Hand-over note: control transformer for a cabinet builder

I visited a builder of machine control cabinets. They need a single-phase control transformer that feeds 230 V contactor coils from factory mains of 475, 500 or 525 V, 50 or 60 Hz. The electrician picks the mains voltage on site by choosing the input terminal. They expect to take about 10,000 a year. It is a mid-priced item: they compare offers but won't accept call-backs.

**Electrical**
- 1 kVA continuous in 50 °C air.
- 230 V within 10% from no load to full load, at each nominal input.
- At least 195 V while contactors pull in, drawing 5 kVA briefly at a power factor of 0.5.
- No more than 90 W of heat at full load.
- Separate windings to IEC 61558-2-2. Their insulation sheet asks for 10 mm of creepage between windings, and 6 mm from bare live metal to the core.

**Fitting**
- It goes on a vertical mounting plate already drilled for four M6 screws at 122 x 130 mm.
- Room is 170 x 175 mm on the plate and 160 mm out from it. One person lifts it in, so 13.5 kg at most.
- Every screw must be reachable from the cabinet's front.
- Field wires are 0.5 to 4 mm², stripped, without lugs, tightened to 0.4 Nm. A wire must stand a 60 N pull. Terminals must be finger-safe.
- The earth lead ends in a 6.3 x 0.8 mm push-on sleeve.

The cabinet gives the enclosure and the breakers. Other input voltages will follow on the same frame, with up to six connections on one side.

Our works is a usual transformer maker's: winding, a press shop, welding, varnishing, machining, and an assembly and test line. Outside suppliers do moulding, casting, extrusion, turned parts, fasteners, plating, insulation and labels.

**Design reasoning**

## What the mains and the contactors ask

Full load is 1,000 / 230 = 4.35 A out. The input takes about 2.1 A at 500 V, and 2.3 A on the 475 V tap with magnetising current. Pull-in is harder: 5,000 / 230 = 21.7 A, at which the output must still hold 195 V. Winding resistance and leakage therefore matter more than the continuous rating suggests.

Mechanically, 12 kg hangs from a vertical plate, and each terminal sees a screwdriver's push and a 60 N wire pull.

## Iron: how large, and how closed

| Option | Outcome |
|---|---|
| Toroid | No joint, but it needs shuttle winding, a plate for the four holes and a separate terminal carrier |
| EI with 40 mm tongue, 20 x 60 window | The same winding in 54 mm of height is 13.5 x 69 / 54 = 17.3 mm thick; with a 2 mm former wall and the wrap, nothing useful is left of the 20 mm |
| **EI 150: 50 mm tongue, 25 x 75 windows, 90 mm stack** | Coil fits with air beside it |

Net iron is 50 x 90 x 0.95 = 4,275 mm². With 380 turns at 500 V, each turn takes 1.316 V, so the peak flux density is 1.316 / (4.44 x 50 x 0.004275) = 1.39 T. Mains 10% high gives 1.53 T; 60 Hz lowers the 1.39 T to 1.39 x 50 / 60 = 1.16 T.

Interleaving the sheets would make a tighter magnetic joint, but means about 170 layers to insert per unit. I use a whole E stack and a whole I stack, butted and welded. The price is a higher magnetising current. The seams are shallow and only on the outer sides, so they don't close a loop round a leg's flux.

## Two windings, close but separate

Side-by-side windings make insulation easy. But two 33 mm high coils in a 25 mm window have about twelve times the leakage of concentric ones, and would lose some 80 V at pull-in. The windings are therefore concentric.

- Primary: 399 turns of 0.95 mm wire in seven layers, tapped at 361 and 380. The worst current density is 2.3 / 0.709 = 3.2 A/mm².
- Secondary: 183 turns of 1.32 mm wire in four layers, also 3.2 A/mm². Idle voltage is 500 x 183 / 380 = 241 V, and the same on every tap.

Hot, 66 m of secondary wire has 1.16 Ω and 120 m of primary wire 4.05 Ω. Seen from the output that is 1.16 + 4.05 x (183/380)² = 2.1 Ω; leakage reactance is estimated at 0.36 Ω. Full load gives 241 - 4.35 x 2.1 = 232 V. Pull-in gives 241 - 21.7 x (2.1 x 0.5 + 0.36 x 0.87) = 211 V.

Between the windings lie three layers of laminate, 0.6 mm in all. Creepage is the primary's 5.5 mm margin, a 3.2 mm cuff along the flange and the secondary's 2 mm margin: 10.7 mm. Bowed paper liners stand between the coil and the outer legs.

The wrapped coil ends 8.9 mm short of the outer legs. Heavier wire would fit and run cooler; I save the copper.

## A terminal row that can change length

Rail-mounted terminal blocks need about 40 mm beside the unit, and only 20 mm is free. One moulded block per side needs a new mould for each row length. So each pole is a 7.4 mm slice that latches into a rail on the bobbin at 7.5 mm pitch. Five slices stand on one side and three on the other. One on each side is left unwired, to part the ends of each winding.

Each slice is open on one side, so its clamp can be loaded and its lead soldered. The next slice closes it, and an end plate closes the last.

## Clamping a bare wire without loading plastic

A screw tip bearing on the wire would cut fine strands. Instead an M2.5 screw stands on a brass bar and draws a steel cage up, which squeezes the wire against the bar's underside. At 0.4 Nm the force is about 0.4 / (0.145 x 0.0025) = 1,100 N, and it closes through screw, cage, wire and bar. The cage opens 4 mm, in 4 / 0.45 = 9 turns.

The cage's floor bends at about 1,100 x 4.6 / 8 / 1.0 = 630 MPa, too much for soft strip. The cage needs case hardening, which isn't in the model yet. Its strength must be worked out before release, also at the tapped ends, where the hole leaves 3.5 of 6 mm.

## On the plate, and earthed

The foot is 2 mm strip with a raised deck. At 118 N and 70 mm from the plate, the upper screw pair pulls 64 N, and the foot bends at 64 x 20 / 93 = 14 MPa. The screws stand 12 mm outside the bobbin's flange, so a socket reaches them straight from the front.

The earth tab is welded to the I stack. The path runs through the I, the seams, the E and the foot welds.

## Materials and processes

| Piece | Material | Process | What it asks |
|---|---|---|---|
| E and I stacks | M400-50A, 0.5 mm | Stamped, stacked, TIG welded | Windows yield the I sheets |
| Foot, earth tab | Galvanised DX51D | Progressive die | One thickness, holes clear of bends |
| Bobbin | PA6-GF30 V0 | Injection moulded, slides | 0.5° draft |
| Housings, end plates, tags | PA6 V0 | Injection moulded | Small barbs, thin even walls |
| Current bars | Brass C260, tinned | Progressive die | Bend radius of one thickness |
| Cages | DC01, plated; hardening still to be specified | Blanked, folded, tapped | Two lapped ends for thread |
| Windings | Enamelled copper | Layer wound | Rounded corners |
| Barrier, wrap | Laminate, polyester tape | Wound | Varnish must reach the wire |
| Liners | Aramid paper | Die cut, folded hot | Plain outline |
| Labels | Polyester film | Die cut | Plain outline |

The clamp screws are bought: ISO 7045 M2.5 x 8.

## Building it

1. Wind primary, barrier, secondary and wrap on the bobbin.
2. Load bar, cage and screw into each wired slice. Slide the slice into the rail, solder its lead, then add the next. Weld on the end plates.
3. Fold on the liners, stick on the coil's label and lower the coil over the E, already welded to the foot.
4. Put on the I, weld both seams, weld on the earth tab.
5. Dip foot first to 110 mm. That covers the core joint at 106 and stays below the solder forks at 113.9. Bake, test, then fit the tags and the core's labels.

## Check against the brief

| Target | Verdict |
|---|---|
| 230 V within 10% | Met by calculation: 241 V idle, 232 V loaded |
| 195 V at pull-in | 211 V calculated, 210 V at 60 Hz; to be tested |
| 90 W of heat | Met by calculation: 33 W iron (9.8 kg at 3.4 W/kg) + 40 W copper (4.35² x 2.1) = 73 W; about 75 W on the 475 V tap |
| 1 kVA in 50 °C air | Hot spot estimated at 120 °C against 130 °C; to be tested |
| 10 mm between windings | 10.7 mm along the flanges; where primary leads cross the margin, their sleeves must do the work, so to be tested |
| IEC 61558-2-2 | To be tested |
| 6 mm live metal to core | Met: 8.2 mm from the bar's back |
| 170 x 175 x 160 mm | Met: 151 x 155 x 141.4 |
| 13.5 kg | Met: 12.05 kg |
| Four M6, front access | Met: 7 x 12 slots at 122 x 130; the clamp screws face the front too |
| 0.5 to 4 mm² | Met: 3.6 x 4.2 throat, clamp closes fully |
| 0.4 Nm, 60 N pull | Not shown: the cage's strength comes first, then to be tested |
| Finger-safe | Met: wire mouth 5.2 mm wide and driver hole 4.5 mm, against a 12 mm finger |
| 6.3 x 0.8 earth sleeve | Met: blade 6.3 x 0.8, 8 mm long |
| Six connections a side | Met: eight lead slots, 14 pockets |
| Mid price, 10,000 a year | Not costed; piece cost, tooling and line hours per unit are to be worked out |

Weak spots still open: the earth blade bends under a side knock of about 18 N, so it needs a guard or a stiffer root. The clamp has no spring and its cage floor no serrations, so grip rests on the tightening torque; the floor must get serrations, and the grip left after heat cycles must be tested. The leads are soldered and the coil varnished in, so a burnt unit is replaced whole; the buyer has yet to be asked about that.

design.py (build123d, millimetres) builds the pieces and their assembly, and ends with product, the parts list, where each made piece names the folder of its shop programs. Its other words: bodies: what moves as one, the first standing still; joins: how the copies of a body hold; joints: a tree, each at 0 in the pose drawn; stops: copies that meet at the end of a range; couples: gears, screws, belts and cables; order: each copy with the way it comes from, and how far; show: about six seconds of the product at work; stands: false if it is held, hung or bolted down; mounted: what a wall, door or bench holds; in_place: wound, tied or threaded where it sits; yearly: how many are made in a year; spec: the ratings, loads, sizes and flows of such a product; tools: tool points with their payload; harnesses: wires and cables with their ends, holds and runs, cut to length.

FILE: design.py
"""Single-phase control transformer, 1 kVA, 475 / 500 / 525 V to 230 V."""
from math import cos, pi, radians, sin, tan

from build123d import *


DRAFT, PLAY, FIT = 0.5, 0.1, 0.2
SLOPE = tan(radians(DRAFT))
UP = (Align.CENTER, Align.MIN)

# Foot: four M6 fixings at 122 x 130
FOOT_W, FOOT_D, FOOT_H, FOOT_T, FOOT_R = 150, 155, 6, 2, 2
DECK_W, DECK_D, SOLE_D = 140, 100, 21
LIP_W = 146  # weld lips under the core's corners
SLOT_W, SLOT_L, SLOT_PITCH = 7, 12, (122, 130)

# Core: EI 150, the outer legs, yokes and windows one LEG wide
LEG, STACK, SHEET_T, CORE_HOLE = 25, 90, 0.5, 8
CORE_W, WINDOW_H = 6 * LEG, 3 * LEG
SEAM_R, SEAM_DEPTH, CORNER_WELD = 14, 0.8, 3
JOINT_Z = FOOT_H + LEG + WINDOW_H
CORE_TOP = JOINT_Z + LEG
DIP_Z = 110  # the varnish's level: over coil and core joint, 7 under the clamps and 12 under the earth tab

# Window liners
LINER_T, LINER_R, LINER_L, LINER_LIP, LINER_BOW, LINER_FLAT = 0.3, 0.5, 110, 5.5, 10, 2
LINER_X = 49.1  # axis of the folds

# Bobbin: EI 150 / 90, its bore 0.3 to 1 over tongue and stack
BOBBIN_H, BORE_PLAY = 74, 0.35
BOBBIN_Z = FOOT_H + LEG + LINER_T
TUBE = (54, 94.6, 2)  # width, depth, corner radius
FLANGE_W, FLANGE_D, FLANGE_R, FLANGE_T, FLANGE_EDGE = 98, 150, 10, 2.5, 0.6
PITCH, POCKETS, POCKET_W = 7.5, 14, 6.1
LEAD_SLOTS, LEAD_SLOT_W, FINGER_R = 8, 3.1, 1.5
RIB_T, GUSSETS, GUSSET_H, GUSSET_Y, GUSSET_R = 1.2, 11, 3.6, 70, 3
RAIL_W, RAIL_H, RAIL_R = POCKETS * PITCH + RIB_T, 22, 1.8
WALL_Y, RIB_Y, BAND_Y = TUBE[1] / 2, 50.8, 52
BAND_Z, BAND_H = 10, 10
RELIEF_X, RELIEF_H = 43, 1  # the liner's lip passes under the rail's ends

# Coil, from the inside outward: width, depth, corner radius
COIL_H = BOBBIN_H - 2 * FLANGE_T
COIL_Z = BOBBIN_Z + BOBBIN_H / 2
PRIMARY, PRIMARY_H = (68.6, 112.2, 10), 58  # seven layers of 57 turns, 1.017 over the enamel, on 0.025 film
BARRIER_T, CUFF_W = 0.6, 3.2  # with the margins, 10.7 of creepage between the windings
START_Y, TAP_Y, OUTPUT_Y, LEAD_GAP = 48.2, 54.8, 61, 2.6  # where the leads rise
SECONDARY, SECONDARY_H = (81, 124.6, 16), 65
WRAP_T, RIDGE_H, RIDGE_CREST, RIDGE_FLANK, RIDGE_PITCH, RIDGES = 0.3, 0.05, 1, 11, 1.4, 31  # flat ridges
LAP_H, LAP_Z = 7, (-5, 13)
TAPS = {475: 361, 500: 380, 525: 399}  # volts: turns, at 1.39 T
PRIMARY_WIRE, PRIMARY_AMPS = 0.95, 2.3  # on the lowest tap, with the magnetising current
SECONDARY_VOLTS, SECONDARY_TURNS, SECONDARY_WIRE, SECONDARY_AMPS = 230, 183, 1.32, 4.35

# Terminal housing: y runs outward from the rail; the next slice or an end plate shuts its open +x side
TERM_Z, TERM_W, TERM_D, TERM_H, TERM_WALL, TERM_EDGE = 107, 7.4, 22, 33.5, 1.1, 0.4
HEEL_Z, LEDGE_Z, CROWN_D, SLANT, BROW_H = 2.5, 25.8, 10.5, 40, 0.9
MOUTH_W, MOUTH_H, MOUTH_Z, MOUTH_D = 5.2, 10, 13, 3.5
THROAT_W, THROAT_H, THROAT_Z, THROAT_Y = 3.6, 4.2, 15, 12.7  # passes gauges A4 and B4 of IEC 60947-1; its roof lies above the bar's face
WELL_W, WELL_R, DRIVER_HOLE = 5.4, 1.5, 4.5  # the hole passes a size 1 cross driver but not the head
SOCKET_W, SOCKET_Y, SOCKET_Z = 5, (12.7, 18.4), 24
GUIDE_T = 0.8  # ribs that lead the tag's clips to their windows
DOVETAILS = [(11.1, 30), (20.1, 23.7)]  # y and z of their lower ends
DOVETAIL_NECK, DOVETAIL_HEAD, DOVETAIL_D, DOVETAIL_H, DOVETAIL_PLAY, DOVETAIL_DRAFT = 1.1, 1.9, 0.9, 2, 0.03, 1.5
PLATE_T = 0.8
PIP_D, PIP_H, PIP_Z = 1.2, 0.2, (25, 27.5)
LATCH_W, LATCH_ROOT, LATCH_T, LATCH_BARB, LATCH_NOSE, HOOK_T = 5.8, 3.2, 2.1, 0.6, 3, 3.5  # fills its pocket
CRADLE_T = 1.5
HOOK_Z = BOBBIN_Z + BOBBIN_H + BAND_Z + BAND_H - TERM_Z

# Marking tag
TAG_W, TAG_L, TAG_T, TAG_R, TAG_Y, TAG_EAR = 6.6, 7, 1, 1, 14.3, 4.5
TAG_Z = TERM_H - (TAG_Y - CROWN_D) * tan(radians(SLANT))
CLIP_W, CLIP_T, CLIP_L, CLIP_BARB, CLIP_NOSE, CLIP_TIP = 3, 0.7, 5, 0.5, 1.1, 1.6

# Screw clamp for 0.5 to 4 mm2
SCREW_D, SCREW_L, SCREW_PITCH, HEAD_D, HEAD_H = 2.5, 8, 0.45, 5, 2.1  # ISO 7045, class 8.8
CAGE_W, CAGE_L, CAGE_T, CAGE_R, FLAP_X = 5.6, 6, 1, 0.5, 1.65
APRON_W, APRON_H, APRON_NECK = 4.6, 4.3, 2.5  # covers the throat under the rising floor
STROKE = 4
CLAMP_Y, CLAMP_Z = 6.7, THROAT_Z + STROKE  # screw axis; underside of the bar
BAR_T, BAR_R, BAR_W, TONGUE_Y, TIP_L, TIP_RISE, BED_PLAY = 1.2, 1.2, 3, 10.5, 2.4, 45, 0.15
WING_X, WING_H, WING_GRIP, CRUSH_D = 3.4, 7, 0.04, 1  # the bar's back is pressed in between two crush ribs
RUN_Z, FORK_X, FORK_Y, FORK_W, FORK_L, FORK_SLOT = 7.5, 1, 16.7, 4.2, 5.2, 2.4  # solder fork
CAGE_H = STROKE + BAR_T
CHAMBER_TOP = CLAMP_Z + BAR_T + SCREW_L + HEAD_H + 2 * FIT

# Earth tab: flat quick-connect 6.3 x 0.8, IEC 61210
BLADE_W, BLADE_T, BLADE_L, BLADE_TIP, DETENT_D, DETENT_AT = 6.3, 0.8, 8, 0.9, 1.7, 4
BEVEL_L, BEVEL = 1, 10  # lead-in on both faces
EARTH_W, EARTH_H, EARTH_ARM, EARTH_LEAN, EARTH_R, EARTH_Y = 16, 8.5, 9.6, 25, 0.8, -35
EARTH_Z = CORE_TOP + 0.3

# Labels
LABEL_T, LABEL_R = 0.1, 0.5
RATING_LABEL, COIL_LABEL, COIL_LABEL_AT = (74, 37), (10, 6.5), (6.5, 71.3)
BATCH_LABEL, BATCH_LABEL_AT = (18, 7.5), (-65.5, 41)

# Poles: x, those that take an end plate, and for the wired ones their net and how far the clamp stands open
FRONT = [(n - 3.5) * PITCH for n in range(5)]
REAR = [(n + 1.5) * PITCH for n in range(3)]
POLES = [Location((x, -BAND_Y, TERM_Z), (0, 0, 180)) for x in FRONT] + [Location((x, BAND_Y, TERM_Z)) for x in REAR]
LAST_SLICES, AJAR = (0, 7), 1.6
WIRED = {0: ("P0", AJAR), 2: ("P475", STROKE), 3: ("P500", AJAR), 4: ("P525", AJAR),
         5: ("S0", AJAR), 7: ("S230", AJAR)}  # an empty pole parts the ends of each winding

# Middle lines of foot, bar, cage and earth tab
_deck, _sole = FOOT_H - FOOT_T / 2, FOOT_T / 2
_half = [(DECK_D / 2, _deck), (DECK_D / 2 + _deck - _sole, _sole), (FOOT_D / 2, _sole)]
FOOT_LINE = [(-y, z) for y, z in reversed(_half)] + _half
_back, _tongue = TERM_WALL + BED_PLAY + BAR_T / 2, CLAMP_Z + BAR_T / 2
BAR_LINE = [(TONGUE_Y + TIP_L * cos(radians(TIP_RISE)), _tongue + TIP_L * sin(radians(TIP_RISE))),
            (TONGUE_Y, _tongue), (_back, _tongue), (_back, RUN_Z), (FORK_Y + FORK_L / 2, RUN_Z)]
WING_Z = (_tongue + RUN_Z) / 2
_wall, _floor, _flap, _apron = (CAGE_W - CAGE_T) / 2, -CAGE_T / 2, CAGE_H + CAGE_T / 2, (CAGE_L + CAGE_T) / 2 + CAGE_R
_roof = _flap + CAGE_T + FIT
CAGE_LINE = [(FLAP_X, _flap), (-_wall, _flap), (-_wall, _floor), (_wall, _floor), (_wall, _roof), (-CAGE_W / 2, _roof)]
EARTH_LINE = [(0, -EARTH_H), (0, 0), (EARTH_ARM * sin(radians(EARTH_LEAN)), EARTH_ARM * cos(radians(EARTH_LEAN)))]


def both_sides(half):
    """A symmetric outline from its right half."""
    return [*half, *[(-x, y) for x, y in reversed(half)]]


def grown(outline, layer):
    """A coil's width, depth and corner radius with one more layer on it."""
    width, depth, radius = outline
    return width + 2 * layer, depth + 2 * layer, radius + layer


def facing_down(z):
    return Plane((0, 0, z), x_dir=(-1, 0, 0), z_dir=(0, 0, -1))


def strip_section(line, thickness, radius):
    """Section of a strip that is bent along its middle line."""
    with BuildSketch() as section:
        with BuildLine():
            FilletPolyline(*line, radius=radius + thickness / 2)
        trace(line_width=thickness)
    return section.sketch


def drafted_plan(width, depth, radius):
    """Rounded rectangle whose sides draw away from the bobbin's parting line; the coil follows it."""
    corner = width / 2 - depth / 2 * SLOPE
    with BuildSketch() as plan:
        Polygon(*both_sides([(corner, -depth / 2), (width / 2, 0), (corner, depth / 2)]), align=None)
        fillet(plan.vertices().filter_by(lambda v: abs(v.Y) > 1), radius)
    return plan.sketch


def make_foot():
    with BuildPart() as foot:
        with BuildSketch(Plane.YZ):
            add(strip_section(FOOT_LINE, FOOT_T, FOOT_R))
        extrude(amount=FOOT_W / 2, both=True)
        with BuildSketch():
            Rectangle(DECK_W, FOOT_D)
            Rectangle(LIP_W, STACK)
            with GridLocations(0, FOOT_D - SOLE_D, 1, 2):
                RectangleRounded(FOOT_W, SOLE_D, FOOT_T / 2)
            with GridLocations(*SLOT_PITCH, 2, 2):
                SlotOverall(SLOT_L, SLOT_W, rotation=90, mode=Mode.SUBTRACT)
        extrude(amount=FOOT_H, mode=Mode.INTERSECT)
    return foot.part


def make_e_stack():
    """Origin on the joint with the I stack; the sheets are drawn as one block"""
    with BuildPart() as stack:
        with BuildSketch(Plane.XZ) as sheet:
            with Locations((0, -WINDOW_H - LEG)):
                Rectangle(CORE_W, WINDOW_H + LEG, align=UP)
            fillet(sheet.vertices().group_by(Axis.Y)[0], CORNER_WELD)
            with Locations((0, -WINDOW_H)), GridLocations(3 * LEG, 0, 2, 1):
                Rectangle(LEG, WINDOW_H, align=UP, mode=Mode.SUBTRACT)
            with Locations((0, -WINDOW_H - LEG / 2)), GridLocations(CORE_W - LEG, 0, 2, 1):
                Circle(CORE_HOLE / 2, mode=Mode.SUBTRACT)
            with GridLocations(CORE_W + 2 * (SEAM_R - SEAM_DEPTH), 0, 2, 1):
                Circle(SEAM_R, mode=Mode.SUBTRACT)
        extrude(amount=STACK / 2, both=True)
    return stack.part


def make_i_stack():
    with BuildPart() as stack:
        with BuildSketch(Plane.XZ):
            Rectangle(CORE_W, LEG, align=UP)
            with Locations((0, LEG / 2)), GridLocations(CORE_W - LEG, 0, 2, 1):
                Circle(CORE_HOLE / 2, mode=Mode.SUBTRACT)
            with GridLocations(CORE_W + 2 * (SEAM_R - SEAM_DEPTH), 0, 2, 1):
                Circle(SEAM_R, mode=Mode.SUBTRACT)
        extrude(amount=STACK / 2, both=True)
    return stack.part


def flange(slotted):
    """Half a flange, its outer face on z = 0. The slotted one has fingers that guide the leads."""
    tip = FLANGE_D / 2
    rise = (tip - WALL_Y) * SLOPE
    with BuildPart() as half:
        with BuildSketch() as plan:
            add(drafted_plan(FLANGE_W, FLANGE_D, FLANGE_R))
            if slotted:
                with GridLocations(PITCH, 0, LEAD_SLOTS, 1):
                    Polygon(*both_sides([(LEAD_SLOT_W / 2, WALL_Y), (LEAD_SLOT_W / 2 + rise, tip)]), align=None, mode=Mode.SUBTRACT)
                fillet(plan.vertices().group_by(Axis.Y)[-1].sort_by(Axis.X)[1:-1], FINGER_R)
        extrude(amount=FLANGE_T)
        outer = [(WALL_Y, 0), (tip, rise)] if slotted else [(tip, 0)]
        with BuildSketch(Plane.YZ):
            Polygon((0, 0), *outer, (tip, FLANGE_T - tip * SLOPE), (0, FLANGE_T), align=None)
        extrude(amount=FLANGE_W, both=True, mode=Mode.INTERSECT)
        inner = half.faces().filter_by(lambda f: f.normal_at().Z > 0.9).edges()
        fillet(inner.filter_by(lambda e: e.center().Y > WALL_Y + 1 or abs(e.center().X) > RELIEF_X), FLANGE_EDGE)
    return half.part


def rail():
    """Row of pockets for the terminals' latches, standing on z = 0."""
    back = (STACK + BORE_PLAY) / 2
    with BuildPart() as rib:
        with BuildSketch(Plane.YZ):
            side = Polygon((WALL_Y, -1), (GUSSET_Y, -1), (GUSSET_Y, 0), (RIB_Y, GUSSET_H), (RIB_Y, BAND_Z), (WALL_Y, BAND_Z), align=None)
            fillet(side.vertices().sort_by_distance((RIB_Y, GUSSET_H))[0], GUSSET_R)
        extrude(amount=RIB_T / 2, both=True)
        draft(rib.faces().filter_by(Axis.X), Plane.ZX.offset(WALL_Y), DRAFT)
    with BuildPart() as row:
        with BuildSketch(Plane.XZ.offset(-back)) as wall:
            Polygon(*both_sides([(RELIEF_X, 0), (RELIEF_X, RELIEF_H), (RAIL_W / 2, RELIEF_H), (RAIL_W / 2, RAIL_H)]), align=None)
            fillet(wall.vertices().group_by(Axis.Y)[-1], RAIL_R)
        extrude(amount=back - WALL_Y)
        with BuildSketch(Plane.XZ.offset(-WALL_Y)):  # stepped frame round the end pockets
            with Locations((RAIL_W / 2 - RIB_T / 2, RELIEF_H), (RAIL_W / 2 - RIB_T / 2 - PITCH, RELIEF_H)):
                Rectangle(RIB_T, BAND_Z - RELIEF_H, align=UP)
            with Locations((RELIEF_X - RIB_T, RELIEF_H + RIB_T)):
                Rectangle(RAIL_W / 2 - RELIEF_X, RIB_T, align=(Align.MIN, Align.MAX))
                Rectangle(RIB_T, RELIEF_H + 2 * RIB_T, align=(Align.MIN, Align.MAX))
            mirror(about=Plane.YZ)
        extrude(amount=RIB_Y - WALL_Y, dir=(0, 1, 0))
        with GridLocations(PITCH, 0, GUSSETS, 1):
            add(rib.part)
        with BuildSketch(Plane.XY.offset(BAND_Z)), Locations((0, WALL_Y)):
            Trapezoid(RAIL_W, BAND_Y - WALL_Y, 90 - DRAFT, align=UP)
        extrude(amount=BAND_H)
        with BuildSketch(facing_down(BAND_Z + BAND_H)), Locations((0, WALL_Y)), GridLocations(PITCH, 0, POCKETS, 1):
            Rectangle(POCKET_W, RIB_Y - WALL_Y, align=UP)
        extrude(amount=BAND_H, taper=DRAFT, mode=Mode.SUBTRACT)
    return row.part


def bore():
    """The bobbin's bore, narrowest at its middle."""
    mouth = BORE_PLAY + BOBBIN_H * SLOPE
    with BuildPart() as room:
        with BuildSketch():
            Rectangle(2 * LEG + mouth, STACK + mouth)
        extrude(amount=BOBBIN_H / 2, taper=DRAFT)
        mirror(about=Plane.XY.offset(BOBBIN_H / 2))
        with BuildSketch(Plane.YZ), Locations((0, BOBBIN_H)):  # the I stack lies between the rails
            Polygon(*both_sides([((STACK + mouth) / 2, 0), ((STACK + mouth) / 2 + RAIL_H * SLOPE, RAIL_H)]), align=None)
        extrude(amount=CORE_W / 2, both=True)
    return room.part


def make_bobbin():
    with BuildPart() as bobbin:
        add(flange(slotted=False))
        with Locations((0, 0, BOBBIN_H)):
            add(flange(slotted=True), rotation=(0, 180, 0))
            add(rail())
        mirror(about=Plane.XZ)  # the rear rail
        with BuildSketch():
            add(drafted_plan(*TUBE))
        extrude(amount=BOBBIN_H)
        add(bore(), mode=Mode.SUBTRACT)
    return bobbin.part


def make_primary():
    """Outside the windows it is 1.5 deeper than its layers: the sleeved taps and the end run up over the last layer."""
    with BuildPart() as winding:
        with BuildSketch():
            add(drafted_plan(*PRIMARY))
            add(drafted_plan(*TUBE), mode=Mode.SUBTRACT)
        extrude(amount=PRIMARY_H / 2, both=True)
    return winding.part


def make_barrier():
    """Film over the primary, its edges turned outward along both flanges as cuffs; margin tapes with a gap for each lead."""
    with BuildPart() as barrier:
        with BuildSketch():
            add(drafted_plan(*grown(PRIMARY, BARRIER_T)))
            add(drafted_plan(*TUBE), mode=Mode.SUBTRACT)
        extrude(amount=COIL_H / 2, both=True)
        add(make_primary(), mode=Mode.SUBTRACT)
        with BuildSketch(Plane.XY.offset(-COIL_H / 2), facing_down(COIL_H / 2)):
            add(drafted_plan(*grown(PRIMARY, BARRIER_T + CUFF_W)))
            add(drafted_plan(*PRIMARY), mode=Mode.SUBTRACT)
        extrude(amount=BARRIER_T)
        with BuildSketch():
            with Locations(*[(x, -PRIMARY[1] / 2) for n, x in enumerate(FRONT) if n in WIRED]):
                Rectangle(LEAD_GAP, (PRIMARY[1] - STACK) / 2, align=UP)
            add(drafted_plan(*PRIMARY), mode=Mode.INTERSECT)
        extrude(amount=COIL_H / 2, mode=Mode.SUBTRACT)
    return barrier.part


def make_secondary():
    with BuildPart() as winding:
        with BuildSketch():
            add(drafted_plan(*SECONDARY))
            add(drafted_plan(*grown(PRIMARY, BARRIER_T)), mode=Mode.SUBTRACT)
        extrude(amount=SECONDARY_H / 2, both=True)
    return winding.part


def make_wrap():
    """Tape with two laps; the turns of the last layer show through it as ridges."""
    with BuildPart() as ridge:
        with BuildSketch():
            add(drafted_plan(*grown(SECONDARY, WRAP_T + RIDGE_H)))
        extrude(amount=RIDGE_CREST / 2)
        extrude(ridge.faces().sort_by(Axis.Z)[-1], (RIDGE_PITCH - RIDGE_CREST) / 2, taper=RIDGE_FLANK)
        mirror(about=Plane.XY)
    with BuildPart() as wrap:
        with BuildSketch():
            add(drafted_plan(*grown(SECONDARY, WRAP_T)))
        extrude(amount=COIL_H / 2, both=True)
        with BuildSketch(*[Plane.XY.offset(z) for z in LAP_Z]):
            add(drafted_plan(*grown(SECONDARY, 2 * WRAP_T)))
        extrude(amount=LAP_H / 2, both=True)
        with Locations(*[(0, 0, n * RIDGE_PITCH - COIL_H / 2) for n in range(1, RIDGES + 1)]):
            add(ridge.part)
        with BuildSketch():
            add(drafted_plan(*SECONDARY))
        extrude(amount=COIL_H / 2, both=True, mode=Mode.SUBTRACT)
    return wrap.part


def make_liner():
    """A bowed sheet whose lips fold over both flanges."""
    radius = LINER_R + LINER_T / 2
    with BuildPart() as liner:
        with BuildSketch(Plane.XZ):
            with BuildLine():
                lip = PolarLine((-LINER_LIP, (BOBBIN_H + LINER_T) / 2), LINER_LIP, 0)
                fold = JernArc(lip @ 1, lip % 1, radius, -90 - LINER_BOW)
                flat = PolarLine(fold @ 1, LINER_FLAT, -90 - LINER_BOW)
                mirror(about=Plane.XZ)
                TangentArc(flat @ 1, ((flat @ 1).X, -(flat @ 1).Y), tangent=flat % 1)
            trace(line_width=LINER_T)
        extrude(amount=LINER_L / 2, both=True)
    return liner.part


def chamber():
    """What is open to the housing's side: the bar's bed, the cage's shaft and the skirt."""
    side, depth = Plane.YZ.offset(TERM_W / 2), (TERM_W + CAGE_W) / 2 + PLAY
    shaft, head = (CAGE_L + FIT + PLAY) / 2, (HEAD_D + FIT + PLAY) / 2
    low, high = RUN_Z + BAR_T / 2 + BED_PLAY + TERM_WALL, CLAMP_Z + _roof + CAGE_T
    lip, sill = THROAT_Y - TERM_WALL, MOUTH_Z - TERM_WALL
    cradle = RUN_Z - BAR_T / 2 - BED_PLAY - CRADLE_T
    with BuildPart() as room:
        with BuildSketch(side):  # the tongue's tip lies on a shelf above the wire, the bar's back in a slot
            offset(strip_section(BAR_LINE, BAR_T, BAR_R), BED_PLAY, kind=Kind.INTERSECTION)
        extrude(amount=-(TERM_W + BAR_W) / 2 - PLAY, taper=DRAFT)
        with BuildSketch(side):  # the shaft's own front and back walls take the cage's torque
            Polygon((CLAMP_Y - shaft, low), (lip, low), (lip, CLAMP_Z + BAR_T), (CLAMP_Y + shaft, CLAMP_Z + BAR_T),
                    (CLAMP_Y + shaft, high), (CLAMP_Y - shaft, high), (CLAMP_Y - shaft, _tongue), (_back, CLAMP_Z - BAR_R / 2),
                    (_back, THROAT_Z - FIT), (CLAMP_Y - shaft, THROAT_Z - FIT), align=None)
            with Locations((CLAMP_Y, high)):
                Rectangle(2 * head, CHAMBER_TOP - high, align=UP)
            with Locations((TERM_WALL, high)):  # cores out the wall behind the screw's head
                Rectangle(CLAMP_Y - head - 2 * TERM_WALL, CHAMBER_TOP - high, align=Align.MIN)
            Polygon((TERM_WALL, -1), (TERM_D - TERM_WALL, -1), (TERM_D - TERM_WALL, sill), (TERM_D - MOUTH_D, sill),
                    (THROAT_Y, THROAT_Z - TERM_WALL), (THROAT_Y, RUN_Z), (CLAMP_Y + shaft, RUN_Z), (CLAMP_Y + shaft, cradle),
                    (TERM_WALL, cradle), align=None)
        extrude(amount=-depth, taper=DRAFT)
        with BuildSketch(side.offset(-CRUSH_D)), Locations((_back, WING_Z)), GridLocations(BAR_T - 2 * WING_GRIP + CRUSH_D, 0, 2, 1):
            Circle(CRUSH_D / 2)
        extrude(amount=-depth, mode=Mode.SUBTRACT)
    return room.part


def wells():
    """What is open to the housing's top: the screwdriver's well and the tag's socket."""
    with BuildPart() as room:
        with BuildSketch(facing_down(TERM_H)), Locations((0, CROWN_D / 2)):
            RectangleRounded(WELL_W, CROWN_D - 2 * TERM_WALL, WELL_R)
        extrude(amount=TERM_H - CHAMBER_TOP - TERM_WALL, taper=DRAFT)
        with BuildSketch(Plane.XY.offset(CHAMBER_TOP)), Locations((0, CLAMP_Y)):
            Circle(DRIVER_HOLE / 2)
        extrude(amount=TERM_WALL, both=True)
        with BuildSketch(facing_down(TERM_H)):
            with Locations((0, SOCKET_Y[0])):
                Rectangle(SOCKET_W + FIT, SOCKET_Y[1] - SOCKET_Y[0], align=UP)
            with Locations((0, TAG_Y + CLIP_W / 2 + PLAY)), GridLocations(SOCKET_W + FIT, 0, 2, 1):
                Rectangle(2 * GUIDE_T, GUIDE_T, align=UP, mode=Mode.SUBTRACT)
        extrude(amount=TERM_H - SOCKET_Z, taper=DRAFT)
    return room.part


def funnel():
    """The field wire's way in."""
    stations = [(TERM_D, MOUTH_W, MOUTH_Z, MOUTH_H),  # y, width, sill, height
                (TERM_D - MOUTH_D, MOUTH_W - 2 * PLAY, MOUTH_Z + PLAY, MOUTH_H - 2 * PLAY),
                (THROAT_Y, THROAT_W, THROAT_Z, THROAT_H), (CLAMP_Y, THROAT_W, THROAT_Z, THROAT_H)]
    with BuildPart() as room:
        with BuildSketch(Plane.YZ):
            Polygon(*[(y, z + height) for y, _, z, height in stations], *[(y, z) for y, _, z, _ in stations[::-1]], align=None)
        extrude(amount=MOUTH_W, both=True)
        with BuildSketch():
            Polygon(*both_sides([(width / 2, y) for y, width, *_ in stations[::-1]]), align=None)
        extrude(amount=TERM_H, mode=Mode.INTERSECT)
    return room.part


def slice_outline():
    slant_end = CROWN_D + (TERM_H - LEDGE_Z) / tan(radians(SLANT))
    with BuildSketch() as side:
        Polygon((0, HEEL_Z), (TERM_D, 0), (TERM_D, LEDGE_Z), (slant_end, LEDGE_Z), (CROWN_D, TERM_H), (0, TERM_H), align=None)
        chamfer(side.vertices().group_by(Axis.X)[-1], TERM_EDGE)
    return side.sketch


def dovetail(play):
    """Plan of a tongue that stands out from the housing's closed side."""
    with BuildSketch() as plan:
        Polygon(*both_sides([(DOVETAIL_NECK / 2 + play, 0), (DOVETAIL_HEAD / 2 + play, DOVETAIL_D + play)]), align=None, rotation=90)
    return plan.sketch


def make_housing():
    face, catch = RIB_Y - BAND_Y - FIT, HOOK_Z - BAND_H - FIT
    with BuildPart() as housing:
        with BuildSketch(Plane.YZ):
            add(slice_outline())
        extrude(amount=TERM_W / 2, taper=DRAFT, both=True)
        chamfer(housing.faces().filter_by(Axis.X).edges().group_by(Axis.Z)[-1], TERM_EDGE)
        with BuildSketch(Plane.XY.offset(TERM_H)), Locations((0, CROWN_D - TERM_WALL)):  # brow between well and tag
            Rectangle(WELL_W, TERM_WALL, align=UP)
        extrude(amount=BROW_H, both=True)
        fillet(housing.edges().group_by(Axis.Z)[-1], TERM_EDGE)
        with BuildSketch(Plane.YZ):  # the latch reaches over the rail's band and catches under it
            Polygon((TERM_WALL, HOOK_Z), (TERM_WALL, HOOK_Z + HOOK_T), (face - LATCH_ROOT, HOOK_Z + HOOK_T), (face - LATCH_ROOT, HOOK_Z),
                    (face - LATCH_T, catch - LATCH_NOSE), (face - LATCH_T / 3, catch - LATCH_NOSE),
                    (face + LATCH_BARB, catch), (face, catch), (face, HOOK_Z), align=None)
        extrude(amount=LATCH_W / 2, both=True)
        for room in chamber(), wells(), funnel():
            add(room, mode=Mode.SUBTRACT)
        with BuildSketch(Plane.YZ), Locations((TAG_Y, SOCKET_Z)):  # windows for the tag's barbs
            Rectangle(CLIP_W + FIT, TAG_Z - CLIP_L + FIT - SOCKET_Z, align=UP)
        extrude(amount=TERM_W, both=True, mode=Mode.SUBTRACT)
        with BuildSketch(*[Plane((-TERM_W / 2, y, z)) for y, z in DOVETAILS]):
            add(dovetail(0))
        extrude(amount=DOVETAIL_H)
        with BuildSketch(*[Plane((PITCH - TERM_W / 2, y, z - PLAY)) for y, z in DOVETAILS]):  # grooves for the next slice, open upward
            add(dovetail(DOVETAIL_PLAY))
        extrude(amount=2 * DOVETAIL_H, taper=-DOVETAIL_DRAFT, mode=Mode.SUBTRACT)
        with Locations(*[(0, 0, z) for z in PIP_Z]):
            Cylinder(PIP_D / 2, 2 * PIP_H, rotation=(90, 0, 0))
    return housing.part


def make_end_plate():
    """Shuts the last slice of a block, placed as on that slice; keys locate it in the dovetails' grooves and the skirt."""
    with BuildPart() as plate:
        with BuildSketch(Plane.YZ.offset(TERM_W / 2)):
            add(slice_outline())
        extrude(amount=PLATE_T)
        with BuildSketch(Plane.YZ.offset(TERM_W / 2)):
            with Locations(*DOVETAILS):
                Rectangle(DOVETAIL_NECK, DOVETAIL_H, align=UP)
            with Locations((TERM_D - TERM_WALL - PLATE_T / 2, TERM_WALL)):  # shear joint of the weld
                Rectangle(PLATE_T, MOUTH_Z - 3 * TERM_WALL, align=UP)
        extrude(amount=FIT - DOVETAIL_D)
    return plate.part


def make_tag():
    """Origin on the housing's slant."""
    slant, face = Plane.XY.rotated((-SLANT, 0, 0)), SOCKET_W / 2
    with BuildPart() as tag:
        with BuildSketch(Plane.XZ):
            Polygon((face, CLIP_W), (face - CLIP_T, CLIP_W), (face - CLIP_T, -CLIP_L - CLIP_NOSE),
                    (face, -CLIP_L - CLIP_NOSE), (face + CLIP_BARB, -CLIP_L), (face, -CLIP_L), align=None)
        extrude(amount=CLIP_W / 2, both=True)
        with BuildSketch(Plane.YZ):  # pointed, to find its guides
            Polygon(*both_sides([(CLIP_TIP / 2, -CLIP_L - CLIP_NOSE), (CLIP_W / 2, CLIP_NOSE - CLIP_L), (CLIP_W / 2, CLIP_W)]), align=None)
        extrude(amount=TERM_W, mode=Mode.INTERSECT)
        split(bisect_by=slant, keep=Keep.BOTTOM)
        mirror(about=Plane.YZ)
        with BuildSketch(slant):
            RectangleRounded(TAG_W, TAG_L, TAG_R)
        extrude(amount=TAG_T, dir=(0, 0, 1))
        with BuildSketch(slant):
            Rectangle(TERM_W, TAG_EAR)
        extrude(amount=TAG_T - 2 * PLAY, dir=(0, 0, 1))
    return tag.part


def make_bar():
    """Tongue with an upturned tip, winged back and solder fork, placed as in the housing."""
    with BuildPart() as bar:
        with BuildSketch(Plane.YZ):
            add(strip_section(BAR_LINE, BAR_T, BAR_R))
        extrude(amount=BAR_W / 2, both=True)
        with BuildSketch(Plane.XZ.offset(-_back)), Locations((WING_X / 2, WING_Z)):
            RectangleRounded(WING_X, WING_H, BAR_T / 2)
        with BuildSketch(Plane.XY.offset(RUN_Z)), Locations(((FORK_W - BAR_W) / 2, FORK_Y)):
            RectangleRounded(FORK_W, FORK_L, BAR_T / 2)
        extrude(amount=BAR_T / 2, both=True)
        with BuildSketch(Plane.XY.offset(RUN_Z)):  # the lead is laid in from the housing's open side
            SlotCenterPoint((FORK_W, FORK_Y), (FORK_X, FORK_Y), FORK_SLOT)
        extrude(amount=BAR_T, both=True, mode=Mode.SUBTRACT)
    return bar.part


def make_cage():
    """A folded strip, tapped through its two lapped ends. Origin on the floor that lifts the wire."""
    with BuildPart() as cage:
        with BuildSketch(Plane.XZ):
            add(strip_section(CAGE_LINE, CAGE_T, CAGE_R))
        extrude(amount=CAGE_L / 2, both=True)
        with BuildSketch(Plane.YZ):
            add(strip_section([(0, _floor), (_apron, _floor), (_apron, -APRON_H)], CAGE_T, CAGE_R))
        extrude(amount=APRON_NECK / 2, both=True)
        with BuildSketch(Plane.XZ.offset(-_apron)), Locations((0, -APRON_H)):
            Rectangle(APRON_W, APRON_H - CAGE_T - CAGE_R - FIT, align=UP)
        extrude(amount=CAGE_T / 2, both=True)
        with BuildSketch(Plane.XY.offset(CAGE_H)):
            Circle(SCREW_D / 2)
        extrude(amount=SCREW_L, mode=Mode.SUBTRACT)
    return cage.part


def make_screw():
    with BuildPart() as screw:
        with BuildSketch():
            Circle(HEAD_D / 2)
        extrude(amount=HEAD_H)
        fillet(screw.edges().sort_by(Axis.Z)[-1], HEAD_H / 2)
        with BuildSketch():
            Circle(SCREW_D / 2)
        extrude(amount=-SCREW_L)
        with Locations((0, 0, HEAD_H)), PolarLocations(0, 2, angular_range=180):
            Box(SCREW_D, SCREW_D / 4, HEAD_H, mode=Mode.SUBTRACT)
    return screw.part


def make_earth_tab():
    """Origin at the bend."""
    tip = Vector(EARTH_LINE[-1][0], 0, EARTH_LINE[-1][1])
    blade = Plane(tip, x_dir=(0, 1, 0), z_dir=Vector(0, 1, 0).cross(tip))
    with BuildPart() as tab:
        with BuildSketch(Plane.XZ):
            add(strip_section(EARTH_LINE, BLADE_T, EARTH_R))
        extrude(amount=EARTH_W / 2, both=True)
        with BuildSketch(blade):
            Rectangle(EARTH_W, 2 * BLADE_L)
            Polygon(*both_sides([(BLADE_W / 2, -BLADE_L), (BLADE_W / 2, -BLADE_TIP), (BLADE_W / 2 - BLADE_TIP, 0)]), align=None, mode=Mode.SUBTRACT)
            with Locations((0, -DETENT_AT)):
                Circle(DETENT_D / 2)
        extrude(amount=BLADE_T, both=True, mode=Mode.SUBTRACT)
        with BuildSketch(Plane(tip, x_dir=tip, z_dir=(0, 1, 0))):
            Polygon((0, BLADE_T / 2), (-BEVEL_L, BLADE_T / 2), (0, BLADE_T / 2 - BEVEL_L * tan(radians(BEVEL))), align=None)
            mirror(about=Plane.XZ)
        extrude(amount=BLADE_W, both=True, mode=Mode.SUBTRACT)
    return tab.part


def label(size):
    with BuildPart() as film:
        with BuildSketch():
            RectangleRounded(*size, LABEL_R)
        extrude(amount=LABEL_T)
    return film.part


def make_rating_label():
    return label(RATING_LABEL)


def make_coil_label():
    return label(COIL_LABEL)


def make_batch_label():
    return label(BATCH_LABEL)


if __name__ == "__main__":
    liner, housing, tag, bar, cage, screw = make_liner(), make_housing(), make_tag(), make_bar(), make_cage(), make_screw()
    coil_face = -SECONDARY[1] / 2 - WRAP_T - RIDGE_H
    assembly = Compound(children=[
        Location() * make_foot(),  # Foot-1
        Location((0, 0, JOINT_Z)) * make_e_stack(),  # E stack-1
        Location((0, 0, JOINT_Z)) * make_i_stack(),  # I stack-1
        Location((-(CORE_W + BLADE_T) / 2, EARTH_Y, EARTH_Z)) * make_earth_tab(),  # Earth tab-1
        Location((0, 0, BOBBIN_Z)) * make_bobbin(),  # Bobbin-1
        Location((0, 0, COIL_Z)) * make_primary(),  # Primary winding-1
        Location((0, 0, COIL_Z)) * make_barrier(),  # Barrier-1
        Location((0, 0, COIL_Z)) * make_secondary(),  # Secondary winding-1
        Location((0, 0, COIL_Z)) * make_wrap(),  # Outer wrap-1
        *[Rotation(0, 0, turn) * Location((LINER_X, 0, COIL_Z)) * liner for turn in (0, 180)],  # Window liner
        *[pole * housing for pole in POLES],  # Terminal housing
        *[POLES[n] * make_end_plate() for n in LAST_SLICES],  # End plate
        *[pole * Location((0, TAG_Y, TAG_Z)) * tag for pole in POLES],  # Marking tag
        *[POLES[n] * bar for n in WIRED],  # Current bar
        *[POLES[n] * Location((0, CLAMP_Y, CLAMP_Z - gap)) * cage for n, (_, gap) in WIRED.items()],  # Clamp cage
        *[POLES[n] * Location((0, CLAMP_Y, CLAMP_Z + BAR_T + SCREW_L)) * screw for n in WIRED],  # Clamp screw
        Location((0, 0, CORE_TOP)) * make_rating_label(),  # Rating label-1
        Location((COIL_LABEL_AT[0], coil_face, COIL_LABEL_AT[1]), (90, 0, 0)) * make_coil_label(),  # Coil label-1
        Location((*BATCH_LABEL_AT, CORE_TOP)) * make_batch_label(),  # Batch label-1
    ])

CLAMPS = [(k, n, net, gap) for k, (n, (net, gap)) in enumerate(WIRED.items(), 1)]  # clamp, pole, net, opening
LIFT_PER_DEGREE = SCREW_PITCH / 360
ABOVE, BELOW = [0, 0, 1], [0, 0, -1]
# Leads: where each leaves its winding, its free length, and its wires (a tap is a loop); S0 comes out from under the cuff
LEADS = {"P0": (START_Y, 30, 1), "P475": (TAP_Y, 25, 2), "P500": (TAP_Y, 25, 2), "P525": (TAP_Y, 25, 1),
         "S0": (OUTPUT_Y, 16.5, 1), "S230": (OUTPUT_Y, 16.5, 1)}


def on_pole(n, y, z, x=0):
    return list((POLES[n] * Location((x, y, z))).position)


def outward(n, length=1):
    return [0, -length if n < len(FRONT) else length, 0]


def terminal_block(poles, plate):
    """Slice by slice: its clamp is pressed in, it slides down into the rail and its neighbour's grooves, and its lead is soldered."""
    steps, side = [], [outward(poles[0])[1], 0, 0]
    for n in poles:
        loading = [{"put": [f"Terminal housing-{n + 1}"]}]
        for k, gap in [(k, gap) for k, pole, _, gap in CLAMPS if pole == n]:
            clamp = [{"put": [f"Current bar-{k}"]},
                     {"put": [f"Clamp cage-{k}"], "path": [[0, 0, gap - STROKE / 2], outward(n, 15)]},
                     {"put": [f"Clamp screw-{k}"], "from": ABOVE, "travel": 10}]
            loading += [{"group": f"clamp {k}", "steps": clamp}, {"put": [f"@clamp {k}"], "from": side, "travel": 12}]
        steps += [{"group": f"slice {n + 1}", "steps": loading}, {"put": [f"@slice {n + 1}"], "from": ABOVE, "travel": 40}]
    return [*steps, {"put": [plate], "from": side, "travel": 10}]


def lead(k, n, net):
    """A winding's sleeved end rises between the fingers; it is soldered while its slice's side is still open."""
    y, length, wires = LEADS[net]
    winding, height, wire, amps = (("Primary", PRIMARY_H, PRIMARY_WIRE, PRIMARY_AMPS) if n in INPUT
                                   else ("Secondary", SECONDARY_H, SECONDARY_WIRE, SECONDARY_AMPS))
    return {"name": f"Lead {net}", "after": f"@slice {n + 1}",
            "ends": {"coil": {"on": f"{winding} winding-1", "by": "lead", "at": on_pole(n, y - BAND_Y, COIL_Z + height / 2 - TERM_Z), "out": ABOVE},
                     "fork": {"on": f"Current bar-{k}", "by": "solder", "at": on_pole(n, FORK_Y, RUN_Z + BAR_T / 2, FORK_X), "out": BELOW}},
            "runs": [["coil", length, "fork"]],
            "wires": [[net, "coil.1", "fork.1", f"{wires * pi * wire ** 2 / 4:.2f} mm2 white PTFE", amps]]}


INPUT, OUTPUT = range(len(FRONT)), range(len(FRONT), len(POLES))
product = {
    "name": "Single-phase control transformer, 1 kVA",
    "yearly": 10000,
    "pieces": {
        "Foot": {"folder": "foot", "material": "galvanised steel DX51D", "finish": "zinc steel"},
        # The stacks are dark coated steel under clear varnish
        "E stack": {"folder": "e_stack", "material": "electrical steel M400-50A", "finish": "#454a46 paint"},
        "I stack": {"folder": "i_stack", "material": "electrical steel M400-50A", "finish": "#454a46 paint"},
        "Earth tab": {"folder": "earth_tab", "material": "galvanised steel DX51D", "finish": "zinc steel"},
        "Bobbin": {"folder": "bobbin", "material": "PA6-GF30 V0", "finish": "#bcc094 plastic"},
        "Primary winding": {"folder": "primary", "material": "copper winding", "finish": "copper"},
        "Barrier": {"folder": "barrier", "material": "insulation winding", "finish": "#e6e3da plastic"},
        "Secondary winding": {"folder": "secondary", "material": "copper winding", "finish": "copper"},
        "Outer wrap": {"folder": "wrap", "material": "insulation winding", "finish": "#d2a654 plastic"},
        "Window liner": {"folder": "liner", "material": "aramid paper", "finish": "#cfc9b6 plastic"},
        "Terminal housing": {"folder": "housing", "material": "PA6 V0", "finish": "#cbc7c0 plastic"},
        "End plate": {"folder": "end_plate", "material": "PA6 V0", "finish": "#cbc7c0 plastic"},
        "Marking tag": {"folder": "tag", "material": "PA6 V0", "finish": "#e8eef6 plastic"},
        "Current bar": {"folder": "bar", "material": "brass C260", "finish": "tin"},
        "Clamp cage": {"folder": "cage", "material": "steel DC01", "finish": "bronze"},  # the tint of its passivated zinc
        "Clamp screw": {"bought": "ISO7045 M2.5x8"},
        "Rating label": {"folder": "rating_label", "material": "polyester film", "finish": "#ebe2a0 plastic"},
        "Coil label": {"folder": "coil_label", "material": "polyester film", "finish": "#d6b23c plastic"},
        "Batch label": {"folder": "batch_label", "material": "polyester film", "finish": "white plastic"},
    },
    "bodies": {"frame": ["Foot-1"],
               **{f"screw {k}": [f"Clamp screw-{k}"] for k, *_ in CLAMPS},
               **{f"cage {k}": [f"Clamp cage-{k}"] for k, *_ in CLAMPS}},
    "joins": [
        # Shallow TIG seams on the core's outer sides only, the foot's zinc ground off there; the earth tab is projection welded
        ["E stack-1", "Foot-1", "weld"], ["I stack-1", "E stack-1", "weld"], ["Earth tab-1", "I stack-1", "weld"],
        # After the last weld the unit is dipped foot first to DIP_Z only and baked upright, so clamps and earth tab stay bare
        ["Bobbin-1", "E stack-1", "glue"], ["Primary winding-1", "Bobbin-1", "glue"], ["Barrier-1", "Primary winding-1", "glue"],
        ["Secondary winding-1", "Barrier-1", "glue"], ["Outer wrap-1", "Secondary winding-1", "glue"],
        *[[f"Window liner-{n}", other, "glue"] for n in (1, 2) for other in ("Bobbin-1", "E stack-1")],
        # Terminals; the slices also hold each other by their dovetails
        *[[f"Current bar-{k}", f"Terminal housing-{n + 1}", "press"] for k, n, *_ in CLAMPS],
        *[[f"Terminal housing-{n + 1}", "Bobbin-1", "snap"] for n in range(len(POLES))],
        *[[f"Marking tag-{n + 1}", f"Terminal housing-{n + 1}", "snap"] for n in range(len(POLES))],
        *[[f"End plate-{k}", f"Terminal housing-{n + 1}", "weld"] for k, n in enumerate(LAST_SLICES, 1)],  # ultrasonic
        # Self-adhesive labels
        ["Rating label-1", "I stack-1", "glue"], ["Batch label-1", "I stack-1", "glue"], ["Coil label-1", "Outer wrap-1", "glue"],
    ],
    # The stroke is that of an empty clamp; a wire ends it sooner
    "joints": [joint for k, n, _, gap in CLAMPS for joint in (
        {"name": f"turn {k}", "type": "hinge", "on": "frame", "moves": f"screw {k}", "at": on_pole(n, CLAMP_Y, CHAMBER_TOP - HEAD_H),
         "axis": BELOW, "range": [(gap - STROKE) / LIFT_PER_DEGREE, gap / LIFT_PER_DEGREE]},
        {"name": f"lift {k}", "type": "slide", "on": "frame", "moves": f"cage {k}", "at": on_pole(n, CLAMP_Y, CLAMP_Z),
         "axis": ABOVE, "range": [gap - STROKE, gap]})],
    "couples": [{"follows": f"lift {k}", "drive": f"turn {k}", "ratio": LIFT_PER_DEGREE, "between": [f"Clamp cage-{k}", f"Clamp screw-{k}"]}
                for k, *_ in CLAMPS],
    "stops": [{"joint": f"lift {k}", "at": end, "between": [f"Clamp cage-{k}", f"Current bar-{k}"]}
              for k, _, _, gap in CLAMPS for end in (gap - STROKE, gap)],
    "harnesses": [lead(k, n, net) for k, n, net, _ in CLAMPS],
    "order": [
        {"put": ["Foot-1"]},
        {"put": ["E stack-1"], "from": ABOVE, "travel": 20},
        {"group": "coil", "steps": [
            {"put": ["Bobbin-1"]},
            *[{"put": [layer], "in_place": "wound"} for layer in ("Primary winding-1", "Barrier-1", "Secondary winding-1", "Outer wrap-1")],
            *terminal_block(INPUT[::-1], "End plate-1"),
            *terminal_block(OUTPUT, "End plate-2"),
            {"put": ["Window liner-1"], "from": [1, 0, 0], "travel": 20},
            {"put": ["Window liner-2"], "from": [-1, 0, 0], "travel": 20},
            {"put": ["Coil label-1"], "from": [0, -1, 0], "travel": 20}]},
        {"put": ["@coil"], "from": ABOVE, "travel": 85},
        {"put": ["I stack-1"], "from": ABOVE, "travel": 45},
        {"put": ["Earth tab-1"], "from": [-1, 0, 0], "travel": 15},
        {"put": [f"Marking tag-{n + 1}" for n in range(0, len(POLES), 2)], "from": ABOVE, "travel": 15},
        {"put": [f"Marking tag-{n + 1}" for n in range(1, len(POLES), 2)], "from": ABOVE, "travel": 15},
        {"put": ["Rating label-1", "Batch label-1"], "from": ABOVE, "travel": 15},
    ],
    "show": [{"move": {f"turn {k}": (gap - STROKE) / LIFT_PER_DEGREE for k, _, _, gap in CLAMPS}, "seconds": 1.5},
             {"move": {f"turn {k}": gap / LIFT_PER_DEGREE for k, _, _, gap in CLAMPS}, "seconds": 3},
             {"move": {f"turn {k}": 0 for k, *_ in CLAMPS}, "seconds": 1.5}],
    "stands": False, "mounted": ["Foot-1"],
    # Open type: the cabinet gives the enclosure, the breakers of both windings and the earth lead; ka is a secondary short circuit
    "spec": {"volts": 500, "amps": PRIMARY_AMPS, "hz": 50, "watts": 1000, "watts_lost": 73, "ka": 0.12, "cooling": "AN", "ip": 0,
             "size": [151, 155, 141], "grams": 12050,
             "swap": {"pull": ABOVE, "grip": "I stack-1", "live": False, "tools": True},
             "loads": [{"joint": "turn 1", "newton_metres": 0.4},  # tightening torque
                       {"on": "Current bar-1", "newtons": 50, "way": BELOW, "at": on_pole(0, CLAMP_Y, CLAMP_Z + BAR_T)},  # screwdriver
                       {"on": "Earth tab-1", "newtons": 80, "way": [-sin(radians(EARTH_LEAN)), 0, -cos(radians(EARTH_LEAN))]},  # push-on sleeve
                       {"on": "Terminal housing-1", "newtons": 60, "way": outward(0), "at": on_pole(0, CROWN_D, CLAMP_Z)},  # pull on a wire
                       {"on": "Terminal housing-8", "newtons": 30, "way": ABOVE, "at": on_pole(7, TERM_D, MOUTH_Z + MOUTH_H)}],  # a wire bent upward
             "mates": [["E stack-1", "EI core 150"], ["Bobbin-1", "EI bobbin 150"], ["Foot-1", "holes 122"], ["Earth tab-1", "tab 6.3 x 0.8"]],
             "work": [{"drive": "turn 1", "by": "hand", "out": "lift 1", "travel": STROKE, "newtons": 1100}]},  # by screwdriver
}
